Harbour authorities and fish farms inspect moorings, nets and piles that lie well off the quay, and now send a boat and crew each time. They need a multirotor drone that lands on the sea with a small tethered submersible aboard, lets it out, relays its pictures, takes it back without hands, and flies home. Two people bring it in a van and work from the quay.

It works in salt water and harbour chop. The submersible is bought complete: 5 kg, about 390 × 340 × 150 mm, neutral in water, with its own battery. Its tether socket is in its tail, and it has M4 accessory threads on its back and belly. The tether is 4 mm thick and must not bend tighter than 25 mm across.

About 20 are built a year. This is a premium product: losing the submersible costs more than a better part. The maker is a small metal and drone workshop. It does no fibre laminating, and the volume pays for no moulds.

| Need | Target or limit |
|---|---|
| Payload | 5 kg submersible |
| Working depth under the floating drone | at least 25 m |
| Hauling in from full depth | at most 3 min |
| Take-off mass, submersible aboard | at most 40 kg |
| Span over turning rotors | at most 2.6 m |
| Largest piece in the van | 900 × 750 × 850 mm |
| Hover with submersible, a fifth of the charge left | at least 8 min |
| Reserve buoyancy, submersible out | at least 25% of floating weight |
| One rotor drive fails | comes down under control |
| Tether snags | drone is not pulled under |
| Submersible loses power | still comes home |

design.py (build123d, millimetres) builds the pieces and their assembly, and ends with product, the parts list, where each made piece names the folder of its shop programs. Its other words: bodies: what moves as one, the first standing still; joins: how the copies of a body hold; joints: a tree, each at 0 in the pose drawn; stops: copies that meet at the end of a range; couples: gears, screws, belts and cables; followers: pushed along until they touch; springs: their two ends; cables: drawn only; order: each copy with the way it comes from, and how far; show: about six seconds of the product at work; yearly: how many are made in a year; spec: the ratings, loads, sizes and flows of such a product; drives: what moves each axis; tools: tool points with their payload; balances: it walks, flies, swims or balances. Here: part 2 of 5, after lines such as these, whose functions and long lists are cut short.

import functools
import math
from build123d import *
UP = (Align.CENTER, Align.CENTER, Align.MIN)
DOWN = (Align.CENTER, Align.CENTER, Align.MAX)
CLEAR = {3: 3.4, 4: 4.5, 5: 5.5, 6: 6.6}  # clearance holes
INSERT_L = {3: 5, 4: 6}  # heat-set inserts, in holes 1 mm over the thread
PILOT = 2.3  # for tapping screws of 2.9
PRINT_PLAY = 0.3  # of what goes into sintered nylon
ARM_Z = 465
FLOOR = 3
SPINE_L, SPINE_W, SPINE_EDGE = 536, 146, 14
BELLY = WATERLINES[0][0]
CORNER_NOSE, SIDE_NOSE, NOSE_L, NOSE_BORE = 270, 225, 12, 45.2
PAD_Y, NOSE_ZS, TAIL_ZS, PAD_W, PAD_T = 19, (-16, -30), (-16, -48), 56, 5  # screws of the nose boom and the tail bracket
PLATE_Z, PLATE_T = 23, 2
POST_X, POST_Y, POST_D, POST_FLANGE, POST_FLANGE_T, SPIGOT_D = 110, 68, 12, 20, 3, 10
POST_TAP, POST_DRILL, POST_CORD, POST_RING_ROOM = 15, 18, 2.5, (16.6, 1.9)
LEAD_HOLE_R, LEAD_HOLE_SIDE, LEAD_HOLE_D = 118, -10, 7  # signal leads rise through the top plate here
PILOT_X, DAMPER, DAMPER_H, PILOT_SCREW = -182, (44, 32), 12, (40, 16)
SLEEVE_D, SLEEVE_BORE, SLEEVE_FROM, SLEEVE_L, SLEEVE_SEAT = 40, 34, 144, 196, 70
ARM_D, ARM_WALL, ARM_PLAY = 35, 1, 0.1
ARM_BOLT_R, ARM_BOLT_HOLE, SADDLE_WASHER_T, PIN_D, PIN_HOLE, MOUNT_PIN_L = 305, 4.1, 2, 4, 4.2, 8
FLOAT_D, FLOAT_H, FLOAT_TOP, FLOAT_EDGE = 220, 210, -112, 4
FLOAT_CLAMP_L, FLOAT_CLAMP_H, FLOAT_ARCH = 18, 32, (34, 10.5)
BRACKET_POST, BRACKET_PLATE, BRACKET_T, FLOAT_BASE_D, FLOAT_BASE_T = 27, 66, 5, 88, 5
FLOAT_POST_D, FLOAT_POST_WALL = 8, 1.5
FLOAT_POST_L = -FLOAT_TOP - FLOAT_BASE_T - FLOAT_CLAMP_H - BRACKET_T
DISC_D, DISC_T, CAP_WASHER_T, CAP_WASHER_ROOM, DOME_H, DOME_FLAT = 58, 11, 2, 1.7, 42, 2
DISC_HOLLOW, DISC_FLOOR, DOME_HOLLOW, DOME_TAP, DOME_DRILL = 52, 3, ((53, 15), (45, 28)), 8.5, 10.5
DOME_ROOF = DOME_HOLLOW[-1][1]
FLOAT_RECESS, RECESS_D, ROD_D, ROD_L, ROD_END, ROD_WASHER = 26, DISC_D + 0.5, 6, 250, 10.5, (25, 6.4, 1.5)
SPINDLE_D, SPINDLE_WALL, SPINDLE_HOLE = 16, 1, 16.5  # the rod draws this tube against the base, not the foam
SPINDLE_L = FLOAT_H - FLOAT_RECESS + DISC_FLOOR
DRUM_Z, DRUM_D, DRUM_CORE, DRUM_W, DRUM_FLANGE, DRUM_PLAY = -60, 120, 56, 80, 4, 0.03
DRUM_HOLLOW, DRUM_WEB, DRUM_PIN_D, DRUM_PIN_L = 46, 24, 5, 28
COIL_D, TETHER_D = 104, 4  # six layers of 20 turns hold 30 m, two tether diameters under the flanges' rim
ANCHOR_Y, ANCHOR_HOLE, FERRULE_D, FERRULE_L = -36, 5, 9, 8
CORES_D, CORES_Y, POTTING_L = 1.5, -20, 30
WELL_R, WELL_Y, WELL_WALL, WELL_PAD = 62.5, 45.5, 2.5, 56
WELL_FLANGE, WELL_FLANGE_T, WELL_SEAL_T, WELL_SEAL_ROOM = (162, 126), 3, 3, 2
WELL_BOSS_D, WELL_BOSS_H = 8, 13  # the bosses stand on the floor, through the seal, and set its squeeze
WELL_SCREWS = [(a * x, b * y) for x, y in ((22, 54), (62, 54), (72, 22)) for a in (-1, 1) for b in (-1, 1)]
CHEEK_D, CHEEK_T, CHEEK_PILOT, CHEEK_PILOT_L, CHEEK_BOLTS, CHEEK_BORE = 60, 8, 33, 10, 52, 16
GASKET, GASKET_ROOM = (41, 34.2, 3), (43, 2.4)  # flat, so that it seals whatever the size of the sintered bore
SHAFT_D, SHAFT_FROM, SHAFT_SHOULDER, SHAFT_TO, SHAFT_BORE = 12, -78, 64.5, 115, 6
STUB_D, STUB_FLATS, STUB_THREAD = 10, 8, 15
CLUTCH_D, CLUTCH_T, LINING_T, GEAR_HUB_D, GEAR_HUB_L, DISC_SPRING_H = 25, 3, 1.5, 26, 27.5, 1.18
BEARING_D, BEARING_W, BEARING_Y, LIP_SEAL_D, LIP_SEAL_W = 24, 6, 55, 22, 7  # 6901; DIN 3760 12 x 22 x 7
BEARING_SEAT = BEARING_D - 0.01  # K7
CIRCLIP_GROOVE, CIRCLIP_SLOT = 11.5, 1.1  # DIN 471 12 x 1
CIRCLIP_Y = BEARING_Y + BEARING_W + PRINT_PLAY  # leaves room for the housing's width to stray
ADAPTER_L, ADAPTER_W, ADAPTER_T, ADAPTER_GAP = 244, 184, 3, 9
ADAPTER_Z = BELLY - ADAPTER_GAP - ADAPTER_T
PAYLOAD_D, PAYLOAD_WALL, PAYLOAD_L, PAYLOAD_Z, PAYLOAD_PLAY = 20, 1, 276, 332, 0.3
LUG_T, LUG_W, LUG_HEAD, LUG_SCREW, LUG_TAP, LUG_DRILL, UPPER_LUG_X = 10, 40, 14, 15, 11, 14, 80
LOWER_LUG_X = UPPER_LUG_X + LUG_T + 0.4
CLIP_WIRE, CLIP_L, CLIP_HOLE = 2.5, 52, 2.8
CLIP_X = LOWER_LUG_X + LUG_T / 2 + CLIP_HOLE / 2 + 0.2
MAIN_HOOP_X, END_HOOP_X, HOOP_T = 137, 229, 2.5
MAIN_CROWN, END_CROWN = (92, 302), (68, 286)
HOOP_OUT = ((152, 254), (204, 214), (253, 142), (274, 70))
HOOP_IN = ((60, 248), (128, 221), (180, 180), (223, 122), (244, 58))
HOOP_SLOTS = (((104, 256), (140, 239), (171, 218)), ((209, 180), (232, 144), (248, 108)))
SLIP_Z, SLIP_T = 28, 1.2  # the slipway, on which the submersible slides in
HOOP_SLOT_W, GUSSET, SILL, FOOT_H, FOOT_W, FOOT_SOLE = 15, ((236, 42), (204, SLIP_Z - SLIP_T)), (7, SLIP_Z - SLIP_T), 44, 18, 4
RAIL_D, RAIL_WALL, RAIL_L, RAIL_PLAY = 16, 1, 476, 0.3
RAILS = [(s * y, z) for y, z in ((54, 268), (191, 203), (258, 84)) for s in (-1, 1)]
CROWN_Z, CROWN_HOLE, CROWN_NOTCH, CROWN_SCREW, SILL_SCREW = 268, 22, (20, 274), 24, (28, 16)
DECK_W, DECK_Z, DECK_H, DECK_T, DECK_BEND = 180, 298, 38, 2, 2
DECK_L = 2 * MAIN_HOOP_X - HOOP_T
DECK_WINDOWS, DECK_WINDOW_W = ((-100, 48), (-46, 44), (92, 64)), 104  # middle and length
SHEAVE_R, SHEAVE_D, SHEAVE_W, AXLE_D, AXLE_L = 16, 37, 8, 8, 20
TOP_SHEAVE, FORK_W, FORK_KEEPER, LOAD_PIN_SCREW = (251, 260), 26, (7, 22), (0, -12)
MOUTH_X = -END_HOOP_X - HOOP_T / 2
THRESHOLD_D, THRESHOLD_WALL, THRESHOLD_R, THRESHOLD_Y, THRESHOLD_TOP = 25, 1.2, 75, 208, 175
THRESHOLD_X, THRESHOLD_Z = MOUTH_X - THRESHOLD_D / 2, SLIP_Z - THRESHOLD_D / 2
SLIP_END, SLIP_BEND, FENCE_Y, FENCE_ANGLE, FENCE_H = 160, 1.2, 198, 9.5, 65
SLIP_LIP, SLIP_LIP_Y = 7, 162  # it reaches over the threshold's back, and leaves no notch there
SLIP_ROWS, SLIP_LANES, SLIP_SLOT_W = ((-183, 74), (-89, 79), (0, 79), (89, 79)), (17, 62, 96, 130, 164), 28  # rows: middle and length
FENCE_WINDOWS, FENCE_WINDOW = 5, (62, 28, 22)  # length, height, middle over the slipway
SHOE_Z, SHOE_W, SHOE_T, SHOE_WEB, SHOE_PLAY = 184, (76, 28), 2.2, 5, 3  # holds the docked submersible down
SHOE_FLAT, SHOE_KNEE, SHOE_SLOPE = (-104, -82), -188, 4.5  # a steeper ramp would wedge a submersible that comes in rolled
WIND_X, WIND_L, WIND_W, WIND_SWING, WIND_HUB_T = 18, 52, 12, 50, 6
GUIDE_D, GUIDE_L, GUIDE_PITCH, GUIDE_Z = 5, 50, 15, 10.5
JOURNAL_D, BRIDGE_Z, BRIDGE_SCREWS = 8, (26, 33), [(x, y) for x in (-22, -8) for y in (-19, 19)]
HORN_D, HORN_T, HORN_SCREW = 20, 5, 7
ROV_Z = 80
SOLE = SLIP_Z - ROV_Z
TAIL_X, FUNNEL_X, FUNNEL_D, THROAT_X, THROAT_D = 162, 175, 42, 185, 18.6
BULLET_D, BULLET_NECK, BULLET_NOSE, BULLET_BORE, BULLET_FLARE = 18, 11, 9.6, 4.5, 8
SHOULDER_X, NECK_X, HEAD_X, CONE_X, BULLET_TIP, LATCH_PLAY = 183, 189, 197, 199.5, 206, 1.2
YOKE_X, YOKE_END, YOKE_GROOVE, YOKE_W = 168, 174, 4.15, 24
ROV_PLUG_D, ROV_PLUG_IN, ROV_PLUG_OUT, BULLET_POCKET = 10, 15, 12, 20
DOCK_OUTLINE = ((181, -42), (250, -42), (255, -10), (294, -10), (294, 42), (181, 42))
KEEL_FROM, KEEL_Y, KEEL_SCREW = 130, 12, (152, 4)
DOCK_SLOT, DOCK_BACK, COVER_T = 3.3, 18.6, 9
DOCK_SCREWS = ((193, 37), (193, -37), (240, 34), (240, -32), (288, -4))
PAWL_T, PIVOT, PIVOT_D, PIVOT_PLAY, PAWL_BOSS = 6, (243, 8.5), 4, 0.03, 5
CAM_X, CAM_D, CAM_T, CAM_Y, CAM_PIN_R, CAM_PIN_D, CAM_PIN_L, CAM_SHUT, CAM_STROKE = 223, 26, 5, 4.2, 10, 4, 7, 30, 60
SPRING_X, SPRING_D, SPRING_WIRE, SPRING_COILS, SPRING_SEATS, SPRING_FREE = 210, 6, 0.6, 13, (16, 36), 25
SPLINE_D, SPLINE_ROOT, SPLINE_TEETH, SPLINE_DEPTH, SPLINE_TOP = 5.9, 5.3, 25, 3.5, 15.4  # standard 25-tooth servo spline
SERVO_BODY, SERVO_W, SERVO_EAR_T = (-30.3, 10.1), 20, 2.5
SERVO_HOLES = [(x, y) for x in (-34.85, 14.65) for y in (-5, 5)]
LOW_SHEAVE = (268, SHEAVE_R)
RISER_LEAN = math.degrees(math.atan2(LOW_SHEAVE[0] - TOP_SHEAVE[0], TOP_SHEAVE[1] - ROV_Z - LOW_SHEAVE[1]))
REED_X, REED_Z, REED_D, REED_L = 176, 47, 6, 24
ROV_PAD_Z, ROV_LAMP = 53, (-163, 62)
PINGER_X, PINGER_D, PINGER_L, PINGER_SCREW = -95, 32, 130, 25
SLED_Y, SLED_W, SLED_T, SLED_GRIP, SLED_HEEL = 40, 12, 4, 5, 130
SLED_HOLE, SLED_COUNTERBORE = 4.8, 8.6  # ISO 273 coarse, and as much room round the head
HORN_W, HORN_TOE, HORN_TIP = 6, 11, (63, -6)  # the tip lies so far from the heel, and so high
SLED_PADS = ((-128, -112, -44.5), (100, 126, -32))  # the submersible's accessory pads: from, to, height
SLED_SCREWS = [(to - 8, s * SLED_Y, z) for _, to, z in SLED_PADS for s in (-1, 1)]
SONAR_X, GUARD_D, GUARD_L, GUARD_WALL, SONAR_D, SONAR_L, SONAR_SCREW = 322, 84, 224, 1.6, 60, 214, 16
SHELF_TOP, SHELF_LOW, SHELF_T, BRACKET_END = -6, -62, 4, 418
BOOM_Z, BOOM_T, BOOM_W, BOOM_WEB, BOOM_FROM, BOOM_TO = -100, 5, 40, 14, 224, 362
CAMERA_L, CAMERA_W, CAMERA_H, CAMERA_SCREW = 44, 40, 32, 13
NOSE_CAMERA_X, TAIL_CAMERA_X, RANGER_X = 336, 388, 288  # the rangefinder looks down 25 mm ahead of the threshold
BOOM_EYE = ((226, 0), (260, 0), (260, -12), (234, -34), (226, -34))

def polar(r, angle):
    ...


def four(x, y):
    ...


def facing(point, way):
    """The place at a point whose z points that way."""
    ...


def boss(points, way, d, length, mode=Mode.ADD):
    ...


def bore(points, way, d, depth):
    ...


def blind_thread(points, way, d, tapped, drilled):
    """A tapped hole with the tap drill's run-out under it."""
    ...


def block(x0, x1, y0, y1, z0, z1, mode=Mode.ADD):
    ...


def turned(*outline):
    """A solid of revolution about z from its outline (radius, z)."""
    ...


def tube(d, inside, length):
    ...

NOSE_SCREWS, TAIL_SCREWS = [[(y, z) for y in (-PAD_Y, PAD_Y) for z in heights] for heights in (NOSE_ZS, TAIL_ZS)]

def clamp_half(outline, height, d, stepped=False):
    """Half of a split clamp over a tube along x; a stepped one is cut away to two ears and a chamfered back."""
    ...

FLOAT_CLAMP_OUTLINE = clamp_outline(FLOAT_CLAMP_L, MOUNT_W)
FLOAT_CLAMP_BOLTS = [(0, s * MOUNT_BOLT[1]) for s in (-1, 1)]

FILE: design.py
def make_float_block():
    with BuildPart() as saddle:
        add(clamp_half(FLOAT_CLAMP_OUTLINE, FLOAT_CLAMP_H, ARM_D))
        bore([(x, y, 0) for x, y in FLOAT_CLAMP_BOLTS], (0, 0, 1), CLEAR[4], FLOAT_CLAMP_H)
        with Locations((0, 0, FLOAT_CLAMP_H)):  # it stands on two legs, one at each screw
            Box(FLOAT_CLAMP_L, *FLOAT_ARCH, align=DOWN, mode=Mode.SUBTRACT)
    return saddle.part


def make_bracket_plate():
    with BuildPart() as plate:
        with BuildSketch():
            RectangleRounded(BRACKET_PLATE, BRACKET_PLATE, 6)
            RectangleRounded(BRACKET_PLATE - 14, FLOAT_ARCH[0], 5, mode=Mode.SUBTRACT)
            with Locations(*four(BRACKET_POST, BRACKET_POST)):
                Circle(CLEAR[4] / 2, mode=Mode.SUBTRACT)
            with Locations(*FLOAT_CLAMP_BOLTS):  # M4
                Circle(2, mode=Mode.SUBTRACT)
        extrude(amount=BRACKET_T)
    return plate.part


def make_float_post():
    return tube(FLOAT_POST_D, FLOAT_POST_D - 2 * FLOAT_POST_WALL, FLOAT_POST_L)


def make_float_base():
    with BuildPart() as base:
        with BuildSketch():
            Circle(FLOAT_BASE_D / 2)
            Circle(FLOAT_BASE_D / 2 - 4, mode=Mode.SUBTRACT)
            Circle(SPINDLE_D / 2 + 5)
            for angle in (-45, 45):  # a spoke to each post
                Rectangle(FLOAT_BASE_D - 4, 11, rotation=angle)
            Circle(CLEAR[ROD_D] / 2, mode=Mode.SUBTRACT)
            with Locations(*four(BRACKET_POST, BRACKET_POST)):  # M4
                Circle(2, mode=Mode.SUBTRACT)
        extrude(amount=FLOAT_BASE_T)
    return base.part


def make_float_spindle():
    return tube(SPINDLE_D, SPINDLE_D - 2 * SPINDLE_WALL, SPINDLE_L)


def make_float():
    with BuildPart() as foam:
        Cylinder(FLOAT_D / 2, FLOAT_H, align=UP)
        fillet(foam.edges().filter_by(GeomType.CIRCLE), FLOAT_EDGE)
        bore([(0, 0, 0)], (0, 0, 1), SPINDLE_HOLE, FLOAT_H)
        bore([(0, 0, 0)], (0, 0, 1), RECESS_D, FLOAT_RECESS)
    return foam.part


def make_float_disc():
    with BuildPart() as disc:
        Cylinder(DISC_D / 2, DISC_T, align=UP)
        chamfer(disc.edges().filter_by(GeomType.CIRCLE), 0.5)
        Hole(SPINDLE_HOLE / 2)
        bore([(0, 0, DISC_FLOOR)], (0, 0, 1), DISC_HOLLOW, DISC_T)
    return disc.part


def make_cap_washer():
    return tube(DISC_D, CLEAR[ROD_D], CAP_WASHER_T)


def make_float_cap():
    r = DISC_D / 2
    with BuildPart() as cap:
        with BuildSketch(Plane.XZ):
            with BuildLine():
                Polyline((DOME_FLAT, DOME_H), (0, DOME_H), (0, 0), (r, 0), (r, DOME_H - r + DOME_FLAT))
                RadiusArc((r, DOME_H - r + DOME_FLAT), (DOME_FLAT, DOME_H), DOME_FLAT - r)
            make_face()
        revolve(axis=Axis.Z)
        add(turned((0, 0), (DOME_HOLLOW[0][0] / 2, 0), *[(d / 2, z) for d, z in DOME_HOLLOW], (0, DOME_ROOF)), mode=Mode.SUBTRACT)
        blind_thread([(0, 0, DOME_ROOF)], (0, 0, 1), ROD_D, DOME_TAP, DOME_DRILL)
    return cap.part


# ---------------------------------------------------------------- winch

CHEEK_SCREWS = [polar(CHEEK_BOLTS / 2, a) for a in (60, 180, 300)]
WELL_FOOT = BELLY + FLOOR + WELL_SEAL_ROOM - DRUM_Z  # under the drum's axis
CHEEK_FACE = WELL_PAD + CHEEK_T
DRUM_END = DRUM_W / 2 + DRUM_FLANGE


def make_winch_housing():
    def vault(radius, half_width, mode):
        with BuildSketch(Plane.XZ) as side:
            Circle(radius)
            Rectangle(2 * radius, radius, align=(Align.CENTER, Align.MAX))
        extrude(side.sketch, amount=half_width, both=True, mode=mode)

    seats = [(x, y, WELL_FOOT - WELL_SEAL_ROOM) for x, y in WELL_SCREWS]
    with BuildPart() as housing:
        vault(WELL_R + WELL_WALL, WELL_Y + WELL_WALL, Mode.ADD)
        boss([(0, -WELL_PAD, 0)], (0, 1, 0), CHEEK_D + 2, 2 * WELL_PAD)
        with BuildSketch(Plane.XY.offset(WELL_FOOT)):
            RectangleRounded(*WELL_FLANGE, 12)
        extrude(amount=WELL_FLANGE_T)
        vault(WELL_R, WELL_Y, Mode.SUBTRACT)
        split(bisect_by=Plane.XY.offset(WELL_FOOT), keep=Keep.TOP)
        boss(seats, (0, 0, 1), WELL_BOSS_D, WELL_BOSS_H)
        bore(seats, (0, 0, 1), PILOT, WELL_BOSS_H - 2)
        bore([(0, -WELL_PAD, 0)], (0, 1, 0), CHEEK_PILOT + 2 * PRINT_PLAY, 2 * WELL_PAD)
        for s in (-1, 1):
            bore([(0, s * WELL_PAD, 0)], (0, -s, 0), *GASKET_ROOM)
            bore([(x, s * WELL_PAD, z) for x, z in CHEEK_SCREWS], (0, -s, 0), 5, 8)
    return housing.part


def make_well_seal():
    with BuildPart() as seal:
        with BuildSketch():
            RectangleRounded(*WELL_FLANGE, 12)
            RectangleRounded(2 * WELL_R + 1, 2 * WELL_Y + 1, 1, mode=Mode.SUBTRACT)
            with Locations(*WELL_SCREWS):
                Circle(WELL_BOSS_D / 2 + PRINT_PLAY, mode=Mode.SUBTRACT)
        extrude(amount=WELL_SEAL_T)
    return seal.part


def make_cheek_gasket():
    return tube(*GASKET)


def make_winch_cheek():
    """z = 0 is the dry face; the pilot points to -z."""
    pilot, end, seat = CHEEK_PILOT / 2, -CHEEK_T - CHEEK_PILOT_L, BEARING_Y - CHEEK_FACE
    with BuildPart() as cheek:
        add(turned((BEARING_SEAT / 2 + 0.5, 0), (BEARING_SEAT / 2, -0.5), (BEARING_SEAT / 2, seat), (LIP_SEAL_D / 2, seat),
                   (LIP_SEAL_D / 2, seat - LIP_SEAL_W - 0.5), (CHEEK_BORE / 2, seat - LIP_SEAL_W - 0.5), (CHEEK_BORE / 2, end), (pilot - 0.8, end),
                   (pilot, end + 0.8), (pilot, -CHEEK_T), (CHEEK_D / 2, -CHEEK_T), (CHEEK_D / 2, -0.5), (CHEEK_D / 2 - 0.5, 0)))
        bore([(x, y, 0) for x, y in CHEEK_SCREWS], (0, 0, -1), CLEAR[4], CHEEK_T)
    return cheek.part


def make_drum():
    hole = (SHAFT_D + DRUM_PLAY) / 2
    half = [(hole, DRUM_WEB / 2), (DRUM_HOLLOW / 2, DRUM_WEB / 2), (DRUM_HOLLOW / 2, DRUM_END), (DRUM_D / 2, DRUM_END),
            (DRUM_D / 2, DRUM_W / 2), (DRUM_CORE / 2, DRUM_W / 2)]
    with BuildPart() as drum:
        add(turned(*half[::-1], *[(r, -z) for r, z in half]))
        bore([(0, -DRUM_CORE / 2, 0)], (0, 1, 0), DRUM_PIN_D, DRUM_CORE)  # right through, for the punch
        bore([(0, -DRUM_CORE / 2, ANCHOR_Y)], (0, 1, 0), ANCHOR_HOLE, DRUM_CORE / 2)  # the tether's ferrule lies behind it
    return drum.part


def make_drum_shaft():
    r, stub = SHAFT_D / 2, STUB_D / 2
    slots = [p for z in (-CIRCLIP_Y - CIRCLIP_SLOT, CIRCLIP_Y) for p in ((r, z), (CIRCLIP_GROOVE / 2, z), (CIRCLIP_GROOVE / 2, z + CIRCLIP_SLOT), (r, z + CIRCLIP_SLOT))]
    with BuildPart() as shaft:
        add(turned((0, SHAFT_FROM), (r - 0.4, SHAFT_FROM), (r, SHAFT_FROM + 0.4), *slots, (r, SHAFT_SHOULDER - 0.3), (r - 0.3, SHAFT_SHOULDER),
                   (stub, SHAFT_SHOULDER), (stub, SHAFT_TO - 1), (stub - 1, SHAFT_TO), (0, SHAFT_TO)))
        with Locations((0, 0, SHAFT_TO)):  # centre hole
            Cone(0, 1.45, 2.5, align=DOWN, mode=Mode.SUBTRACT)
        bore([(0, 0, SHAFT_FROM)], (0, 0, 1), SHAFT_BORE, CORES_Y + 3 - SHAFT_FROM)
        bore([(0, -r, 0)], (0, 1, 0), DRUM_PIN_D, SHAFT_D)
        bore([(0, -r, CORES_Y)], (0, 1, 0), ANCHOR_HOLE, r)
        for s in (-1, 1):  # the flats drive the clutch plates
            block(-r, r, s * STUB_FLATS / 2, s * r, SHAFT_SHOULDER, SHAFT_TO, Mode.SUBTRACT)
    return shaft.part


def make_clutch_plate():
    """Two of them grip the gear's hub between linings. The nut is set to 365 N, at which the drum slips at 2.4 N m, a fifth over what hauling takes."""
    with BuildPart() as plate:
        with BuildSketch() as hole:
            Circle((STUB_D + 0.2) / 2)
            Rectangle(CLUTCH_D, STUB_FLATS + 0.2, mode=Mode.INTERSECT)
        Cylinder(CLUTCH_D / 2, CLUTCH_T, align=UP)
        extrude(hole.sketch, amount=CLUTCH_T, mode=Mode.SUBTRACT)
    return plate.part


# ---------------------------------------------------------------- adapter and cage

def make_adapter_plate():
    with BuildPart() as plate:
        with BuildSketch():
            RectangleRounded(ADAPTER_L, ADAPTER_W, 12)
            RectangleRounded(2 * UPPER_LUG_X - 2 * LUG_T, 2 * POST_Y - 12, 10, mode=Mode.SUBTRACT)
            RectangleRounded(ADAPTER_L - 24, 90, 10, mode=Mode.SUBTRACT)  # the level wind swings in it
            with Locations(*[(0, s * (POST_Y + 9)) for s in (-1, 1)]):  # lightening
                SlotOverall(120, 12, mode=Mode.SUBTRACT)
            with Locations(*four(POST_X, POST_Y)):
                Circle(CLEAR[5] / 2, mode=Mode.SUBTRACT)
            with Locations(*UPPER_LUG_SCREWS):
                Circle(CLEAR[4] / 2, mode=Mode.SUBTRACT)
        extrude(amount=ADAPTER_T)
    return plate.part


UPPER_LUG_SCREWS = [(x, y + s * LUG_SCREW) for x, y in four(UPPER_LUG_X, POST_Y) for s in (-1, 1)]
UPPER_LUG_REACH = ARM_Z + ADAPTER_Z - PAYLOAD_Z
LOWER_LUG_REACH = PAYLOAD_Z - DECK_Z


def lug_outline(width, foot):
    """An eye for a payload rail; its foot lies at -y."""
    with BuildSketch() as flat:
        with Locations((0, -foot)):
            Rectangle(width, foot + LUG_HEAD, align=(Align.CENTER, Align.MIN))
        fillet(flat.vertices().group_by(Axis.Y)[-1], LUG_HEAD - 2)
        Circle((PAYLOAD_D + PAYLOAD_PLAY) / 2, mode=Mode.SUBTRACT)
    return flat.sketch


UPPER_LUG_OUTLINE = lug_outline(LUG_W, UPPER_LUG_REACH)
LOWER_LUG_OUTLINE = lug_outline(2 * LUG_HEAD, LOWER_LUG_REACH)


def lug(outline):
    with BuildPart() as eye:
        extrude(outline, amount=LUG_T)
        chamfer([e for e in eye.edges().filter_by(GeomType.CIRCLE) if e.is_closed], 0.5)
    return eye.part


def make_upper_lug():
    with BuildPart() as eye:
        add(lug(UPPER_LUG_OUTLINE))
        blind_thread([(s * LUG_SCREW, -UPPER_LUG_REACH, LUG_T / 2) for s in (-1, 1)], (0, 1, 0), 4, LUG_TAP, LUG_DRILL)
    return eye.part


def make_lower_lug():
    with BuildPart() as eye:
        add(lug(LOWER_LUG_OUTLINE))
        blind_thread([(0, -LOWER_LUG_REACH, LUG_T / 2)], (0, 1, 0), 5, POST_TAP, POST_DRILL)
    return eye.part


def make_payload_rail():
    with BuildPart() as rail:
        add(tube(PAYLOAD_D, PAYLOAD_D - 2 * PAYLOAD_WALL, PAYLOAD_L))
        bore([(0, -PAYLOAD_D / 2, PAYLOAD_L / 2 + s * CLIP_X) for s in (-1, 1)], (0, 1, 0), CLIP_HOLE, PAYLOAD_D)
    return rail.part


def hoop(crown, way, screws):
    """A rib of the cage, flat: x across the cage, y up; way is what it leaves open in its crown."""
    edge = HOOP_OUT[-1][0]
    with BuildPart() as rib:
        with BuildSketch():
            with BuildLine():
                Line((0, crown[1]), crown)
                ThreePointArc(crown, *HOOP_OUT[:2])
                ThreePointArc(*HOOP_OUT[1:])
                Polyline(HOOP_OUT[-1], (edge, FOOT_SOLE), (edge - FOOT_W, FOOT_SOLE), (edge - FOOT_W, SILL[0]), (0, SILL[0]))
                Polyline((0, HOOP_IN[0][1]), HOOP_IN[0])
                ThreePointArc(*HOOP_IN[:3])
                ThreePointArc(*HOOP_IN[2:])
                Polyline(HOOP_IN[-1], *GUSSET, (0, SILL[1]))
                Line((0, crown[1]), (0, HOOP_IN[0][1]))
                Line((0, SILL[1]), (0, SILL[0]))
            make_face()
            for slot in HOOP_SLOTS:  # they leave two bowed struts
                SlotArc(Edge.make_three_point_arc(*slot), HOOP_SLOT_W, mode=Mode.SUBTRACT)
            mirror(about=Plane.YZ)
            with Locations(*RAILS):
                Circle((RAIL_D + RAIL_PLAY) / 2, mode=Mode.SUBTRACT)
            add(way, mode=Mode.SUBTRACT)
            with Locations(*screws):
                Circle(CLEAR[4] / 2, mode=Mode.SUBTRACT)
        extrude(amount=HOOP_T, dir=(0, 0, 1))
    return rib.part


CROWN_SCREWS = [(s * CROWN_SCREW, CROWN_Z) for s in (-1, 1)]
SILL_SCREWS = [(s * SILL_SCREW[0], SILL_SCREW[1]) for s in (-1, 1)]


def make_main_hoop():
    with BuildSketch() as hole:  # for the level wind's lead
        with Locations((0, CROWN_Z)):
            Circle(CROWN_HOLE / 2)
    return hoop(MAIN_CROWN, hole.sketch, CROWN_SCREWS)


def make_end_hoop():
    with BuildSketch() as notch:  # the tether is laid into it from above
        with Locations((0, CROWN_NOTCH[1])):
            RectangleRounded(CROWN_NOTCH[0], 30, 5, align=(Align.CENTER, Align.MIN))
    return hoop(END_CROWN, notch.sketch, CROWN_SCREWS + SILL_SCREWS)


def make_cage_rail():
    return tube(RAIL_D, RAIL_D - 2 * RAIL_WALL, RAIL_L)


def make_cage_deck():
    """z = 0 is its top; the skirts hang down."""
    with BuildPart() as deck:
        with BuildSketch(Plane.YZ) as end:
            Rectangle(DECK_W, DECK_H, align=(Align.CENTER, Align.MAX))
            fillet(end.vertices().group_by(Axis.Y)[-1], DECK_BEND + DECK_T)
            with Locations((0, -DECK_T)):
                Rectangle(DECK_W - 2 * DECK_T, DECK_H, align=(Align.CENTER, Align.MAX), mode=Mode.SUBTRACT)
            fillet([v for v in end.vertices() if abs(v.Y + DECK_T) < 1e-6], DECK_BEND)
        extrude(amount=DECK_L / 2, both=True)
        extrude(deck_holes(), amount=-DECK_T, mode=Mode.SUBTRACT)
    return deck.part


def deck_holes():
    with BuildSketch() as holes:
        for x, length in DECK_WINDOWS:
            with Locations((x, 0)):
                RectangleRounded(length, DECK_WINDOW_W, 12)
        with Locations((WIND_X + sum(SERVO_BODY) / 2, 0)):
            RectangleRounded(SERVO_BODY[1] - SERVO_BODY[0] + 1, SERVO_W + 1, 1)
        with Locations(*[(WIND_X + x, y) for x, y in SERVO_HOLES + BRIDGE_SCREWS]):
            Circle(CLEAR[3] / 2)
        with Locations(*four(LOWER_LUG_X, POST_Y)):
            Circle(CLEAR[5] / 2)
    return holes.sketch


HORN_Z = SPLINE_TOP - SPLINE_DEPTH
HORN_SCREWS = [(0, s * HORN_SCREW) for s in (-1, 1)]
GUIDES = [(WIND_L, s * GUIDE_PITCH / 2) for s in (-1, 1)]


def make_wind_arm():
    """z = 0 is the deck. Its journal runs in the bridge, which takes the tether's tilting moment off the servo.."""
    seat = HORN_Z + HORN_T
    top = seat + WIND_HUB_T
    with BuildPart() as arm:
        with BuildSketch(Plane.XZ):
            Polygon((0, seat), (HORN_D / 2 + 2, seat), (HORN_D, HORN_Z), (WIND_L, HORN_Z), (WIND_L, top), (0, top), align=None)
        extrude(amount=WIND_W / 2, both=True)
        boss([(0, 0, seat)], (0, 0, 1), HORN_D + 2, WIND_HUB_T)
        boss([(0, 0, top)], (0, 0, 1), JOURNAL_D, BRIDGE_Z[1] - top)
        chamfer(arm.faces().sort_by(Axis.Z)[-1].edges(), 0.6)
        with BuildSketch(Plane.XY.offset(GUIDE_Z - 2.5)):
            with Locations((WIND_L, 0)):
                SlotCenterToCenter(GUIDE_PITCH, WIND_W, rotation=90)
        extrude(amount=top - GUIDE_Z + 2.5)
        bore([(x, y, GUIDE_Z) for x, y in GUIDES], (0, 0, 1), GUIDE_D + 0.2, GUIDE_L)
        bore([(0, 0, seat)], (0, 0, 1), 6.4, 2.2)
        bore([(x, y, seat) for x, y in HORN_SCREWS], (0, 0, 1), CLEAR[3], WIND_HUB_T)
    return arm.part


def make_wind_bridge():
    (back, _), *_, (front, leg) = BRIDGE_SCREWS
    with BuildPart() as bridge:
        with BuildSketch(Plane.XY.offset(BRIDGE_Z[0])):
            Polygon((back - 4, -leg - 4), (front + 4, -leg - 4), (JOURNAL_D, -6), (JOURNAL_D, 6), (front + 4, leg + 4), (back - 4, leg + 4), align=None)
        extrude(amount=BRIDGE_Z[1] - BRIDGE_Z[0])
        for s in (-1, 1):
            block(back - 4, front + 4, s * (leg - 4), s * (leg + 4), 0, BRIDGE_Z[0])
        bore([(0, 0, BRIDGE_Z[0])], (0, 0, 1), JOURNAL_D + PRINT_PLAY, BRIDGE_Z[1])
        bore([(x, y, 0) for x, y in BRIDGE_SCREWS], (0, 0, 1), PILOT, 12.5)
    return bridge.part


def make_threshold():
    """One bent tube round the floor and both sides of the cage's mouth: the tether's fairlead.."""
    with BuildPart() as bow:
        with BuildLine() as path:
            FilletPolyline((0, -THRESHOLD_Y, THRESHOLD_TOP), (0, -THRESHOLD_Y, THRESHOLD_Z), (0, THRESHOLD_Y, THRESHOLD_Z), (0, THRESHOLD_Y, THRESHOLD_TOP), radius=THRESHOLD_R)
        with BuildSketch(Plane((0, -THRESHOLD_Y, THRESHOLD_TOP))):
            Circle(THRESHOLD_D / 2)
            Circle(THRESHOLD_D / 2 - THRESHOLD_WALL, mode=Mode.SUBTRACT)
        sweep(path=path.line)
    return bow.part


FENCE_WAY = Vector(*polar(1, -FENCE_ANGLE))
FENCE_START = Vector(MOUTH_X, FENCE_Y - SLIP_BEND)  # where the flat ends and the bend begins
FENCE_L = (SLIP_END - MOUTH_X) / FENCE_WAY.X


def slipway_flat():
    """The floor between the two bends, slotted so that the water drains; a strip stays under each runner of the sled."""
    near, far = FENCE_START, FENCE_START + FENCE_WAY * FENCE_L
    with BuildSketch() as flat:
        half = [(far.X, far.Y), (near.X, near.Y), (MOUTH_X, SLIP_LIP_Y), (MOUTH_X - SLIP_LIP, THRESHOLD_Y - THRESHOLD_R)]
        Polygon(*half, *[(x, -y) for x, y in half[::-1]], align=None)
        for x, length in SLIP_ROWS:
            edge = near.Y + (x + length / 2 - near.X) * FENCE_WAY.Y / FENCE_WAY.X
            with Locations(*[(x, s * y) for y in SLIP_LANES for s in (-1, 1) if y + SLIP_SLOT_W / 2 < edge - 3]):
                RectangleRounded(length, SLIP_SLOT_W, 8, mode=Mode.SUBTRACT)
        with Locations(KEEL_SCREW):
            Circle(CLEAR[4] / 2, mode=Mode.SUBTRACT)
    return flat.sketch


def fence_windows():
    """x runs along the fence from the mouth, y up from the slipway's top."""
    with BuildSketch() as windows:
        with Locations((FENCE_L / 2, FENCE_WINDOW[2])), GridLocations(FENCE_L / FENCE_WINDOWS, 0, FENCE_WINDOWS, 1):
            RectangleRounded(*FENCE_WINDOW[:2], 8)
    return windows.sketch


def make_slipway():
    """z = 0 is its top.."""
    out = Vector(0, 0, 1).cross(FENCE_WAY)
    with BuildPart() as fence:
        with BuildSketch(Plane(FENCE_START, x_dir=out, z_dir=FENCE_WAY)):
            with Locations((0, SLIP_BEND)):
                Circle(SLIP_BEND + SLIP_T)
                Circle(SLIP_BEND, mode=Mode.SUBTRACT)
                Rectangle(10, 10, align=(Align.MIN, Align.MAX), mode=Mode.INTERSECT)
            with Locations((SLIP_BEND, SLIP_BEND)):
                Rectangle(SLIP_T, FENCE_H - SLIP_BEND, align=(Align.MIN, Align.MIN))
        extrude(amount=FENCE_L)
        extrude(Plane(FENCE_START, x_dir=FENCE_WAY, z_dir=-out) * fence_windows(), amount=10, both=True, mode=Mode.SUBTRACT)
    with BuildPart() as slipway:
        extrude(slipway_flat(), amount=-SLIP_T)
        add(fence.part)
        mirror(fence.part, about=Plane.XZ)
    return slipway.part


def make_hold_down():
    """It hangs on the crown of the first main hoop."""
    face, crown = HOOP_T / 2 - MAIN_HOOP_X, HOOP_IN[0][1] - PRINT_PLAY
    (start, end), (wide, narrow) = SHOE_FLAT, SHOE_W
    knee, nose = (SHOE_KNEE, SHOE_Z + (start - SHOE_KNEE) * math.tan(math.radians(SHOE_SLOPE))), (HOOP_T - END_HOOP_X, crown)
    with BuildSketch(Plane.XZ) as side:
        Polygon(nose, knee, (start, SHOE_Z), (end, SHOE_Z), (end, SHOE_Z + 8), (face + 10, CROWN_Z + 16), (face, CROWN_Z + 16), (face, crown), align=None)
        fillet([v for v in side.vertices() if math.dist((v.X, v.Y), knee) < 1e-6], 25)
    with BuildPart() as shoe:
        with BuildSketch():  # it narrows with the fences
            Polygon((nose[0], -wide / 2), (end, -narrow / 2), (end, narrow / 2), (nose[0], wide / 2), align=None)
        extrude(amount=crown)
        extrude(side.sketch, amount=wide, both=True, mode=Mode.INTERSECT)
        extrude(Pos(SHOE_T, 0, SHOE_T) * side.sketch, amount=wide, both=True, mode=Mode.SUBTRACT)  # leaves the ramp
        extrude(side.sketch, amount=SHOE_WEB / 2, both=True)
        with BuildSketch(Plane.XZ):
            Polygon((nose[0] + 16, crown - 7), (knee[0] + 8, knee[1] + 7), (face - 4, knee[1] + 4), (face - 4, crown - 7), align=None)
            Polygon((face + 5, knee[1] + 3), (end - 11, knee[1] + 1), (face + 14, crown - 4), (face + 5, crown - 4), align=None)
        extrude(amount=SHOE_WEB, both=True, mode=Mode.SUBTRACT)
        block(face, face + 10, -CROWN_SCREW - 7, CROWN_SCREW + 7, CROWN_Z - 7, CROWN_Z + 7)
        bore([(face, y, z) for y, z in CROWN_SCREWS], (1, 0, 0), 5, 9)
    return shoe.part


def make_sheave():
    with BuildPart() as sheave:
        Cylinder(SHEAVE_D / 2, SHEAVE_W)
        with BuildSketch(Plane.XZ):
            with Locations((SHEAVE_R + 0.5 + 5, 0)):
                SlotCenterToCenter(10, TETHER_D + 1)
        revolve(axis=Axis.Z, mode=Mode.SUBTRACT)
        Hole((AXLE_D + 0.1) / 2)
    return sheave.part


def make_sheave_fork():
    """Its origin is the sheave's centre; its foot is screwed to the last hoop's crown. The tether is laid in under the keeper screw."""
    foot, top = END_HOOP_X + HOOP_T / 2 - TOP_SHEAVE[0], CROWN_Z - TOP_SHEAVE[1]
    with BuildPart() as fork:
        with BuildSketch(Plane.XZ) as side:
            Polygon((foot, -25), (-2, -25), (13, -6), (13, 27), (-2, 27), (foot, top + 8), align=None)
            fillet(side.vertices().filter_by_position(Axis.X, foot + 1, 20), 5)
        extrude(amount=FORK_W / 2, both=True)
        block(foot, foot + 10, -CROWN_SCREW - 7, CROWN_SCREW + 7, top - 7, top + 7)
        block(foot, 20, -SHEAVE_W / 2 - 0.4, SHEAVE_W / 2 + 0.4, -SHEAVE_D / 2 - 1, 30, Mode.SUBTRACT)
        with BuildSketch(Plane.XY.offset(top + 4)):  # the mouth is flared for the tether's swing
            Polygon((foot, -8), (foot + 18, -SHEAVE_W / 2), (foot + 18, SHEAVE_W / 2), (foot, 8), align=None)
        extrude(amount=20, mode=Mode.SUBTRACT)
        bore([(0, -FORK_W / 2, 0)], (0, 1, 0), AXLE_D + PRINT_PLAY, FORK_W)
        bore([(x, FORK_W / 2, z) for x, z in (FORK_KEEPER, LOAD_PIN_SCREW)], (0, -1, 0), PILOT, FORK_W)
        bore([(FORK_KEEPER[0], FORK_W / 2, FORK_KEEPER[1])], (0, -1, 0), 3.2, FORK_W / 2)
        bore([(foot, y, top) for y, _ in CROWN_SCREWS], (1, 0, 0), 5, 9)
    return fork.part

# ---------------------------------------------------------------- dock

RISER_WAY = Vector(-math.sin(math.radians(RISER_LEAN)), 0, math.cos(math.radians(RISER_LEAN)))
PIVOTS = [(PIVOT[0], s * PIVOT[1]) for s in (1, -1)]
DOCK_FLOOR = DOCK_OUTLINE[0][1]
DOCK_FRONT = -DOCK_SLOT - COVER_T
SPLINE = [polar((SPLINE_ROOT if k % 2 else SPLINE_D) / 2, k * 180 / SPLINE_TEETH) for k in range(2 * SPLINE_TEETH)]
SPLINE_Y = CAM_Y + CAM_T - SPLINE_DEPTH
SERVO_Y = SPLINE_Y + SPLINE_TOP  # the underside of the servo's ears


def dock_shape(y0, y1):
    """Body and funnel between two planes, less what dock and cover both leave free: bullet, sheave and the pins."""
    slope = (BULLET_D - BULLET_NOSE) / 2 / (BULLET_TIP - CONE_X)
    seat = [(d / 2, CONE_X + (BULLET_D - d) / 2 / slope) for d in (THROAT_D, BULLET_NECK)]  # the bullet's nose stops in it
    with BuildPart() as body:
        with BuildSketch(Plane.XZ.offset(-DOCK_BACK)) as side:
            Polygon(*DOCK_OUTLINE, align=None)
            fillet(side.vertices().filter_by_position(Axis.X, 200, 400), 4)
        extrude(amount=DOCK_BACK - DOCK_FRONT)
        boss([(FUNNEL_X, 0, 0)], (1, 0, 0), FUNNEL_D + 3, THROAT_X - FUNNEL_X)
        block(FUNNEL_X, 300, y0, y1, -60, 60, Mode.INTERSECT)
        with Locations(facing((0, 0, 0), (1, 0, 0))):
            add(turned((0, FUNNEL_X), (FUNNEL_D / 2, FUNNEL_X), (THROAT_D / 2, THROAT_X), *seat, (BULLET_NECK / 2, CAM_X - CAM_PIN_R),
                       (0, CAM_X - CAM_PIN_R)), mode=Mode.SUBTRACT)
        bore([(LOW_SHEAVE[0], -SHEAVE_W / 2 - 0.3, LOW_SHEAVE[1])], (0, 1, 0), SHEAVE_D + 2, SHEAVE_W + 0.6)
        bore([(LOW_SHEAVE[0], -AXLE_L / 2 - 0.2, LOW_SHEAVE[1])], (0, 1, 0), AXLE_D + PRINT_PLAY, AXLE_L + 0.4)
        bore([(x, -AXLE_L / 2 - 0.2, z) for x, z in PIVOTS], (0, 1, 0), PIVOT_D + PRINT_PLAY, AXLE_L + 0.4)
    return body.part


def make_dock():
    """With the cover off, the tether's whole way through it lies open."""
    sill, riser = END_HOOP_X - HOOP_T / 2, LOW_SHEAVE[0] + SHEAVE_R
    with BuildPart() as dock:
        add(dock_shape(-DOCK_SLOT, FUNNEL_D))
        with BuildSketch(Plane.XZ.offset(DOCK_SLOT)):  # the keel lies on the slipway, and reaches to the next sill
            Polygon((KEEL_FROM, SOLE), (sill, SOLE), (sill, DOCK_FLOOR), (THROAT_X, DOCK_FLOOR), (THROAT_X, -FUNNEL_D / 2 - 1), (FUNNEL_X, -FUNNEL_D / 2 - 1), (KEEL_FROM, SOLE + 2), align=None)
        extrude(amount=-DOCK_SLOT - KEEL_Y)
        block(sill - 10, sill, -SILL_SCREW[0] - 9, SILL_SCREW[0] + 9, SILL[0] - ROV_Z, DOCK_FLOOR)
        block(DOCK_OUTLINE[0][0], REED_X + REED_L - 4, -DOCK_SLOT, 6, 40, REED_Z)  # holds the reed switch
        boss([(DOCK_OUTLINE[0][0], 0, REED_Z)], (1, 0, 0), REED_D + 3.4, REED_L - 9)
        bore([(REED_X, 0, REED_Z)], (1, 0, 0), REED_D + PRINT_PLAY, REED_L)
        bore([(sill, y, z - ROV_Z) for y, z in SILL_SCREWS], (-1, 0, 0), 5, 9)
        bore([(*KEEL_SCREW, SOLE)], (0, 0, 1), 5, 9)
        with BuildSketch(Plane.XZ):  # room for the pawls, their springs and the tether
            half = [(LOW_SHEAVE[0], 3), (PIVOT[0] + 7, 3), (PIVOT[0] + 7, 18), (SPRING_X + 10, 30), (THROAT_X + 0.5, 33)]
            Polygon(*half, *[(x, -z) for x, z in half[::-1]], align=None)
            with Locations((PIVOT[0], 0)):  # it opens into the sheave's pocket
                Rectangle(LOW_SHEAVE[0] - PIVOT[0], LOW_SHEAVE[1], align=(Align.MIN, Align.MIN))
            with Locations((SPRING_X, 0)):
                Rectangle(SPRING_D + 1.6, 2 * SPRING_SEATS[1])
            with Locations((riser - 1.5, LOW_SHEAVE[1])):
                Rectangle(TETHER_D + 5, 30, align=(Align.CENTER, Align.MIN))
        extrude(amount=DOCK_SLOT, both=True, mode=Mode.SUBTRACT)
        bore([(CAM_X, 0, 0)], (0, 1, 0), CAM_D + 1.5, CAM_Y + CAM_T + 0.5)
        block(CAM_X - 10.3, CAM_X + 10.3, CAM_Y + CAM_T - 0.2, DOCK_BACK, -30.7, 10.5, Mode.SUBTRACT)  # the servo's top
        bore([(CAM_X + y, DOCK_BACK, x) for x, y in SERVO_HOLES], (0, -1, 0), PILOT, 7.8)
        bore([(x, -DOCK_SLOT, z) for x, z in DOCK_SCREWS], (0, 1, 0), PILOT, 12)
    return dock.part


def make_dock_cover():
    with BuildPart() as cover:
        add(dock_shape(-FUNNEL_D, -DOCK_SLOT))
        block(FUNNEL_X, 300, 0, DOCK_FRONT, -60, DOCK_FLOOR + PRINT_PLAY, Mode.SUBTRACT)
        bore([(x, DOCK_FRONT, z) for x, z in DOCK_SCREWS], (0, 1, 0), 3.2, COVER_T)
    return cover.part


def make_pawl():
    """Flat, about its pivot. The pull on the hook passes within 2.5 of the pivot, 47 away, so that friction keeps it shut."""
    hook, cam = HEAD_X - LATCH_PLAY, CAM_PIN_R * math.sin(math.radians(CAM_SHUT)) + CAM_PIN_D / 2
    back, seat, notch = SPRING_SEATS[0] + 2, SPRING_SEATS[0], SPRING_D / 2 + 0.4
    outline = [(PIVOT[0], cam), (PIVOT[0], PIVOT[1] + PAWL_BOSS), (CAM_X + 4, back), (SPRING_X + notch, back), (SPRING_X + notch, seat),
               (SPRING_X - notch, seat), (SPRING_X - notch, back), (THROAT_X + 9.5, back), (THROAT_X + 2.5, 13), (THROAT_X + 2.5, 11),
               (hook - 2.5, 6), (hook, 6), (hook, 10), (BULLET_TIP - 3, 10), (BULLET_TIP + 3, cam)]
    with BuildPart() as pawl:
        with BuildSketch():
            Polygon(*[(x - PIVOT[0], z - PIVOT[1]) for x, z in outline], align=None)
            Circle(PAWL_BOSS)
            Circle((PIVOT_D + PIVOT_PLAY) / 2, mode=Mode.SUBTRACT)
        extrude(amount=PAWL_T)
    return pawl.part


def make_release_cam():
    with BuildPart() as cam:
        Cylinder(CAM_D / 2, CAM_T, align=UP)
        boss([(s * CAM_PIN_R, 0, CAM_T) for s in (-1, 1)], (0, 0, 1), CAM_PIN_D, CAM_PIN_L)
        with BuildSketch():
            Polygon(*SPLINE, align=None)
        extrude(amount=SPLINE_DEPTH, mode=Mode.SUBTRACT)
        bore([(0, 0, 0)], (0, 0, 1), 3.2, CAM_T)
    return cam.part


def make_pawl_spring():
    return tube(SPRING_D, SPRING_D - 2 * SPRING_WIRE, SPRING_SEATS[1] - SPRING_SEATS[0])


def bullet_outline():
    """(radius, z) from the back to the tip; z = 0 lies on the submersible's tail. The shoulder is tapered, and passes the throat askew."""
    r, neck = BULLET_D / 2, BULLET_NECK / 2
    return [(r - 0.5, 0), (r, 0.5), *[(radius, x - TAIL_X) for radius, x in (
        (r, SHOULDER_X), (neck, NECK_X), (neck, HEAD_X), (r, HEAD_X), (r, CONE_X), (BULLET_NOSE / 2, BULLET_TIP))]]


FLARE_L = math.sqrt(BULLET_FLARE ** 2 - (BULLET_FLARE - 2) ** 2)  # the tether's way opens by 2 mm a side


def make_bullet():
    """The tether's aramid is splayed and potted in its pocket, behind the plug; the yoke's screw lies in its groove."""
    tip, way, pocket = BULLET_TIP - TAIL_X, BULLET_BORE / 2, (ROV_PLUG_D + 0.1) / 2
    with BuildPart() as bullet:
        with BuildSketch(Plane.XZ):
            with BuildLine():
                Polyline((way, tip - FLARE_L), (way, BULLET_POCKET), (pocket, BULLET_POCKET), (pocket, 0), *bullet_outline(), (way + 2, tip))
                TangentArc((way, tip - FLARE_L), (way + 2, tip), tangent=(0, 1))
            make_face()
            with Locations((BULLET_D / 2, YOKE_X - TAIL_X)):
                Rectangle(4, YOKE_GROOVE, mode=Mode.SUBTRACT)
        revolve(axis=Axis.Z)
    return bullet.part


def make_sled():
    """Screwed under the submersible. Its horns ride up over the threshold, and its yoke takes the tether's pull off the plug.."""
    (nose, nose_end, low), (rear, _, high) = SLED_PADS
    back, (length, tip) = SOLE + SLED_T, HORN_TIP
    with BuildPart() as side:
        with BuildSketch(Plane.XZ.offset(-SLED_Y)):  # runner
            Polygon((nose - 20, low + 3), (nose - 2, SOLE), (SLED_HEEL, SOLE), (SLED_HEEL, high), (rear, high), (rear - 40, back), (nose_end + 12, back),
                    (nose_end, low), (nose - 2, low), (nose - 17, low + 6), align=None)
        extrude(amount=SLED_W / 2, both=True)
        with BuildSketch(Plane((SLED_HEEL, SLED_Y, 0), x_dir=(*polar(1, -HORN_TOE), 0), z_dir=(*polar(1, -HORN_TOE - 90), 0))) as horn:  # the two close in on the bullet
            Polygon((-3, SOLE), (0, SOLE), (length, tip), (length, tip + 5), (24, tip + 2), (-3, high), align=None)
            fillet(horn.vertices().group_by(Axis.X)[-1], 2)
        extrude(amount=HORN_W / 2, both=True)
    with BuildPart() as sled:
        add(side.part)
        mirror(side.part, about=Plane.XZ)
        block(nose - 10, nose - 2, -SLED_Y, SLED_Y, low - 2, low + 1)  # tie
        with BuildSketch(Plane.YZ.offset(TAIL_X + PRINT_PLAY)):  # yoke
            with Locations((0, -4)):
                Rectangle(2 * (SLED_Y - (YOKE_X - SLED_HEEL) * math.tan(math.radians(HORN_TOE))), 14, align=(Align.CENTER, Align.MAX))
            Circle(BULLET_D / 2 + 6)
            Rectangle(YOKE_W, BULLET_D / 2 + 6, align=(Align.CENTER, Align.MIN))
            Circle((BULLET_D + PRINT_PLAY) / 2, mode=Mode.SUBTRACT)
        extrude(amount=YOKE_END - TAIL_X - PRINT_PLAY)
        block(YOKE_X, YOKE_END, -5, 5, BULLET_D / 2 + 6, REED_Z + 5)  # carries the magnet
        bore([(YOKE_END, 0, REED_Z)], (-1, 0, 0), 6.2, 3)
        boss([(YOKE_X, -YOKE_W / 2, BULLET_D / 2)], (0, -1, 0), 11, 4)
        bore([(YOKE_X, -YOKE_W, BULLET_D / 2)], (0, 1, 0), 4.2, 2 * YOKE_W)
        bore([(YOKE_X, YOKE_W / 2, BULLET_D / 2)], (0, 1, 0), 9, 4)
        with BuildSketch(Plane((YOKE_X, -YOKE_W / 2, BULLET_D / 2), z_dir=(0, -1, 0))):  # holds the nut
            RegularPolygon((7 + PRINT_PLAY) / 2, 6, major_radius=False)
        extrude(amount=4, mode=Mode.SUBTRACT)
        bore(SLED_SCREWS, (0, 0, -1), SLED_HOLE, SLED_GRIP)
        bore([(x, y, z - SLED_GRIP) for x, y, z in SLED_SCREWS], (0, 0, -1), SLED_COUNTERBORE, 20)
    return sled.part


def make_pinger_strap():
    """Its origin lies on the pinger's axis; its feet stand 0.5 off the pad, so that the screws draw it tight."""
    foot = 0.5 - PINGER_D / 2
    with BuildPart() as strap:
        with BuildSketch(Plane.YZ):
            Circle(PINGER_D / 2 + 3)
            Rectangle(PINGER_D + 6, -foot, align=(Align.CENTER, Align.MAX))
            with Locations((0, foot)):
                Rectangle(2 * PINGER_SCREW + 12, 5, align=(Align.CENTER, Align.MIN))
                Rectangle(80, 10, align=(Align.CENTER, Align.MAX), mode=Mode.SUBTRACT)
            Circle(PINGER_D / 2, mode=Mode.SUBTRACT)
            Rectangle(PINGER_D, PINGER_D, align=(Align.CENTER, Align.MAX), mode=Mode.SUBTRACT)
        extrude(amount=20, both=True)
        with BuildSketch(Plane.XZ):  # saddle under the hold-down
            saddle = SHOE_Z - SHOE_PLAY - ROV_Z - ROV_PAD_Z - PINGER_D / 2
            Polygon((-20, PINGER_D / 2 + 1), (20, PINGER_D / 2 + 1), (6, saddle), (-6, saddle), align=None)
        extrude(amount=6, both=True)
        bore([(0, s * PINGER_SCREW, foot) for s in (-1, 1)], (0, 0, 1), CLEAR[4], 5)
    return strap.part


# ---------------------------------------------------------------- receiver and camera mounts

SONAR_SCREWS = four(SONAR_SCREW, SONAR_SCREW)


def make_tail_bracket():
    root = SPINE_L / 2
    with BuildPart() as bracket:
        block(root, BRACKET_END, -PAD_W / 2, PAD_W / 2, SHELF_LOW, SHELF_TOP)
        fillet(bracket.edges().filter_by(Axis.Z).group_by(Axis.X)[-1], 2)
        boss([(SONAR_X, 0, SHELF_LOW)], (0, 0, 1), GUARD_D, SHELF_T)
        block(root + PAD_T, BRACKET_END, 3 - PAD_W / 2, PAD_W / 2 - 3, SHELF_LOW + SHELF_T, SHELF_TOP - SHELF_T, Mode.SUBTRACT)
        with BuildSketch(Plane.XZ):
            with Locations(*[(x, (SHELF_TOP + SHELF_LOW) / 2) for x in (SONAR_X, TAIL_CAMERA_X - 6)]):
                RectangleRounded(52, 34, 9)
        extrude(amount=PAD_W / 2, both=True, mode=Mode.SUBTRACT)
        bore([(root, y, z) for y, z in TAIL_SCREWS], (1, 0, 0), CLEAR[4], PAD_T)
        bore([(SONAR_X + x, y, SHELF_LOW) for x, y in SONAR_SCREWS], (0, 0, 1), CLEAR[4], SHELF_T)
        bore([(SONAR_X + x, y, SHELF_TOP) for x, y in SONAR_SCREWS], (0, 0, -1), 9, SHELF_T)  # for the driver
        bore([(SONAR_X, 0, SHELF_LOW)], (0, 0, 1), 14.4, SHELF_T)
        bore([(TAIL_CAMERA_X, s * CAMERA_SCREW, SHELF_LOW) for s in (-1, 1)], (0, 0, 1), CLEAR[3], SHELF_T)
    return bracket.part


def make_receiver_guard():
    with BuildPart() as guard:  # open below
        Cylinder(GUARD_D / 2, GUARD_L, align=DOWN)
        bore([(0, 0, -SHELF_T)], (0, 0, -1), GUARD_D - 2 * GUARD_WALL, GUARD_L)
        bore([(x, y, 0) for x, y in SONAR_SCREWS], (0, 0, -1), CLEAR[4], SHELF_T)
        bore([(0, 0, 0)], (0, 0, -1), 14.4, SHELF_T)
        bore([(-GUARD_D / 2, 0, -SHELF_T - 5)], (1, 0, 0), 6, GUARD_D)  # lets the air out as it dips
    return guard.part


def make_camera_boom():
    root, deck = SPINE_L / 2, BOOM_Z + BOOM_T
    with BuildPart() as boom:
        with BuildSketch(Plane.XY.offset(BOOM_Z)):
            with Locations(((BOOM_FROM + BOOM_TO) / 2, 0)):
                RectangleRounded(BOOM_TO - BOOM_FROM, BOOM_W, 8)
        extrude(amount=BOOM_T)
        block(root, root + PAD_T, -PAD_W / 2, PAD_W / 2, NOSE_ZS[1] - 8, NOSE_ZS[0] + 8)
        with BuildSketch(Plane.XZ):
            Polygon((root + 1, NOSE_ZS[0] + 8), (root + 1, -60), (root - 12, deck), (root + 52, deck), (root + 12, NOSE_ZS[0] + 8), align=None)
            Polygon((root + 12, -48), (root + 4, deck + 7), (root + 34, deck + 7), align=None, mode=Mode.SUBTRACT)
        extrude(amount=BOOM_WEB / 2, both=True)
        with BuildSketch(Plane.XZ) as eye:  # lashing eye
            Polygon(*[(x, BOOM_Z + z) for x, z in BOOM_EYE[::-1]], align=None)
            offset(eye.sketch, -5, mode=Mode.SUBTRACT)
        extrude(amount=4, both=True)
        bore([(root, y, z) for y, z in NOSE_SCREWS], (1, 0, 0), CLEAR[4], PAD_T)
        bore([(x, s * CAMERA_SCREW, BOOM_Z) for x in (NOSE_CAMERA_X, RANGER_X) for s in (-1, 1)], (0, 0, 1), CLEAR[3], BOOM_T)
    return boom.part


# ---------------------------------------------------------------- standard parts

def screw(d, length, head_d, head_h, key, crown=0.0):
    with BuildPart() as part:
        add(turned((0, -length), (0.4 * d, -length), (d / 2, 0.12 * d - length), (d / 2, 0), (head_d / 2, 0),
                   (head_d / 2, head_h - max(crown, 0.1 * d)), (head_d / 2 - max(1.1 * crown, 0.1 * d), head_h), (0, head_h)))
        with BuildSketch(Plane.XY.offset(head_h)):
            RegularPolygon(key / 2, 6, major_radius=False)
        extrude(amount=-0.55 * head_h, mode=Mode.SUBTRACT)
    return part.part


def cap_screw(d, length):  # ISO 4762
    return screw(d, length, {3: 5.5, 4: 7, 5: 8.5}[d], d, {3: 2.5, 4: 3, 5: 4}[d])


def button_screw(d, length):  # ISO 7380
    return screw(d, length, 1.9 * d, 0.55 * d, {3: 2, 4: 2.5, 5: 3}[d], 0.4 * d)


def tapping_screw(length):  # 2.9, pan head
    return turned((0, -length), (0.3, -length), (1.45, 2.3 - length), (1.45, 0), (2.75, 0), (2.75, 1.4), (1.8, 2.4), (0, 2.4))


def nut(d, flats, height, collar=0.0):
    with BuildPart() as part:
        with BuildSketch():
            RegularPolygon(flats / 2, 6, major_radius=False)
        extrude(amount=height)
        if collar:
            boss([(0, 0, height)], (0, 0, 1), 0.93 * flats, collar)
        Hole(d / 2)
    return part.part


def lock_nut(d):  # ISO 10511
    return nut(d, *{3: (5.5, 2.4, 1.6), 4: (7, 3.2, 1.8), 6: (10, 5.2, 1.8), 10: (16, 8.4, 3)}[d])


def insert(d):
    return turned((d / 2, 0), (d / 2, -INSERT_L[d]), (d / 2 + 0.5, -INSERT_L[d]), (d / 2 + 0.5, 0))


def dowel(d, length):  # ISO 2338
    return turned((0, 0), (0.4 * d, 0), (d / 2, 0.1 * d), (d / 2, length - 0.1 * d), (0.4 * d, length), (0, length))


def spring_pin(d, length):  # ISO 8752
    with BuildPart() as pin:
        add(tube(d, 0.6 * d, length))
        block(0, d, -0.2, 0.2, 0, length, Mode.SUBTRACT)
    return pin.part


def o_ring(inside, cord):
    with BuildPart() as ring:
        Torus((inside + cord) / 2, cord / 2)
    return ring.part


def make_thumb_screw():
    with BuildPart() as part:
        add(turned((0, -10), (1.2, -10), (1.5, -9.7), (1.5, 0), (3, 0), (3, 5), (6, 5), (6, 7.5), (0, 7.5)))
        with Locations((0, 0, 6.25)), PolarLocations(6, 24):
            Box(0.6, 0.6, 2.5, rotation=(0, 0, 45), mode=Mode.SUBTRACT)
    return part.part


def make_float_rod():
    r = ROD_D / 2
    return turned((0, -ROD_L), (r - 0.6, -ROD_L), (r, 0.6 - ROD_L), (r, -0.6), (r - 0.6, 0), (0, 0))


def make_saddle_washer():
    """z = 0 is its flat face; the sleeve's axis lies along x."""
    with BuildPart() as washer:
        Cylinder(6, SADDLE_WASHER_T + 2, align=DOWN)
        with Locations((0, 0, -SADDLE_WASHER_T - SLEEVE_D / 2)):
            Cylinder(SLEEVE_D / 2, 20, rotation=(0, 90, 0), mode=Mode.SUBTRACT)
        Hole(4.3 / 2)
    return washer.part


def make_disc_spring():  # DIN 2093 B 20, as set
    return turned((10, 0), (10, 0.8), (5.1, DISC_SPRING_H), (5.1, DISC_SPRING_H - 0.8))


def make_circlip():
    inner = CIRCLIP_GROOVE / 2
    with BuildPart() as ring:
        with BuildSketch():
            with Locations((0, 0.36)):
                Circle(inner + 1.44)
            with Locations((-3.35, -inner - 0.2), (3.35, -inner - 0.2)):
                RectangleRounded(3.4, 3.4, 0.6)
            Circle(inner, mode=Mode.SUBTRACT)
            Rectangle(3.3, 12, align=(Align.CENTER, Align.MAX), mode=Mode.SUBTRACT)
        extrude(amount=1)
    return ring.part


def make_lip_seal():
    r, h, w = SHAFT_D / 2, (LIP_SEAL_D - SHAFT_D) / 2, LIP_SEAL_W
    case = [(0.93, 0), (1, 0.1), (1, 0.9), (0.93, 1), (0.76, 1), (0.72, 0.95), (0.72, 0.28)]
    lip = [(0.3, 0.28), (0.25, 0.42), (0.36, 0.6), (0.36, 0.88), (0.3, 0.95), (0.23, 0.95), (0, 0.72), (0.205, 0.28), (0.22, 0)]
    return turned(*[(r + a * h, b * w) for a, b in case], *[(r + a * w, b * w) for a, b in lip])


def make_rail_clip():
    """An R-clip: its straight leg lies along x, through a tube along z."""
    grip, loop, bend = (PAYLOAD_D + CLIP_WIRE) / 2 + 0.02, 2.4 * CLIP_WIRE, 2 * CLIP_WIRE
    y = 3.8 * CLIP_WIRE
    x = math.sqrt((grip + bend) ** 2 - y ** 2)
    back = -x - math.sqrt((bend + loop) ** 2 - (y - loop) ** 2)
    f, g = loop / (loop + bend), grip / (grip + bend)
    tip = CLIP_L + back - loop - CLIP_WIRE / 2
    with BuildPart() as clip:
        with BuildLine() as wire:
            Line((tip, 0), (back, 0))
            a = TangentArc((back, 0), (back + f * (-x - back), loop + f * (y - loop)), tangent=(-1, 0))
            b = TangentArc(a @ 1, (-g * x, g * y), tangent=a % 1)
            c = TangentArc(b @ 1, (g * x, g * y), tangent=b % 1)
            TangentArc(c @ 1, (x + 0.77 * bend, y - 0.64 * bend), tangent=c % 1)
        with BuildSketch(Plane((tip, 0, 0), z_dir=(-1, 0, 0))):
            Circle(CLIP_WIRE / 2)
        sweep(path=wire.line)
    return clip.part


def tube_plug(d, wall, head):
    """Its soft shank is a little larger than the tube's bore."""
    shank = d / 2 - wall + 0.2
    with BuildPart() as stopper:
        Cylinder(d / 2, head, align=UP)
        fillet(stopper.faces().sort_by(Axis.Z)[-1].edges(), 0.75 * head)
        add(turned((shank, 0), (shank - 2, 0), (shank - 2, -12), (shank - 0.8, -12), (shank, -11)))
    return stopper.part


def make_lead_grommet():
    r = LEAD_HOLE_D / 2
    return turned((2, -1.5), (r + 1.5, -1.5), (r + 1.5, 0), (r, 0), (r, PLATE_T), (r + 1.5, PLATE_T), (r + 1.5, PLATE_T + 1.5), (2, PLATE_T + 1.5))


def make_cage_foot():
    """Pushed onto a hoop's corner: z = 0 is the floor, the hoop's edge lies at y = 0."""
    with BuildPart() as foot:
        block(-6, 6, -FOOT_W, 4, 0, FOOT_H)
        fillet(foot.edges().filter_by(Axis.Z), 3)
        block(-HOOP_T / 2, HOOP_T / 2, -FOOT_W, 0, FOOT_SOLE, FOOT_H, Mode.SUBTRACT)
    return foot.part


def make_servo_horn():
    with BuildPart() as horn:
        Cylinder(HORN_D / 2, HORN_T, align=UP)
        with BuildSketch():
            Polygon(*SPLINE, align=None)
        extrude(amount=SPLINE_DEPTH, mode=Mode.SUBTRACT)
        bore([(0, 0, 0)], (0, 0, 1), 3.2, HORN_T)
        bore([(x, y, 0) for x, y in HORN_SCREWS], (0, 0, 1), 3, HORN_T)
    return horn.part


def line_plug(d, length):
    """Plug and socket in a cable, mated."""
    r, end = d / 2, length / 2
    return turned((0, -end), (r - 2, -end), (r, 6 - end), (r, -1), (r - 1, 0), (r, 1), (r, end - 6), (r - 2, end), (0, end))


def make_grommet():
    """z = 0 lies on the shell's nose; the waist is squeezed in its bore."""
    r, waist = SLEEVE_D / 2, NOSE_BORE / 2 + 0.4
    return turned((r, -NOSE_L - 3), (25, -NOSE_L - 3), (25, -NOSE_L), (waist, -NOSE_L), (waist, 0), (25, 0), (25, 4), (23, 7), (r, 7))


def make_damper():
    top = DAMPER_H + PLATE_T
    return turned((1, -PLATE_T - 2), (3, -PLATE_T - 2), (4.2, -PLATE_T), (3, -PLATE_T), (3, 0), (5, 0), (6.5, 4), (6.5, DAMPER_H - 4),
                  (5, DAMPER_H), (3, DAMPER_H), (3, top), (4.2, top), (3, top + 2), (1, top + 2))


def panel_fitting():
    """The M12 x 1.5 bush of a gland, vent or switch; z = 0 lies on the wall."""
    boss([(0, 0, 0)], (0, 0, -1), 12, 8)


def make_gland():
    with BuildPart() as gland:
        add(nut(6, 15, 5))
        add(turned((0, 5), (6, 5), (6, 6), (7.5, 6), (7.5, 15), (6.5, 19), (4.5, 21), (0, 21)))
        panel_fitting()
        bore([(0, 0, -8)], (0, 0, 1), 5, 30)
    return gland.part


def make_vent():
    with BuildPart() as vent:
        add(nut(6, 17, 4))
        add(turned((0, 4), (8, 4), (8, 6), (6, 8), (0, 8)))
        panel_fitting()
    return vent.part
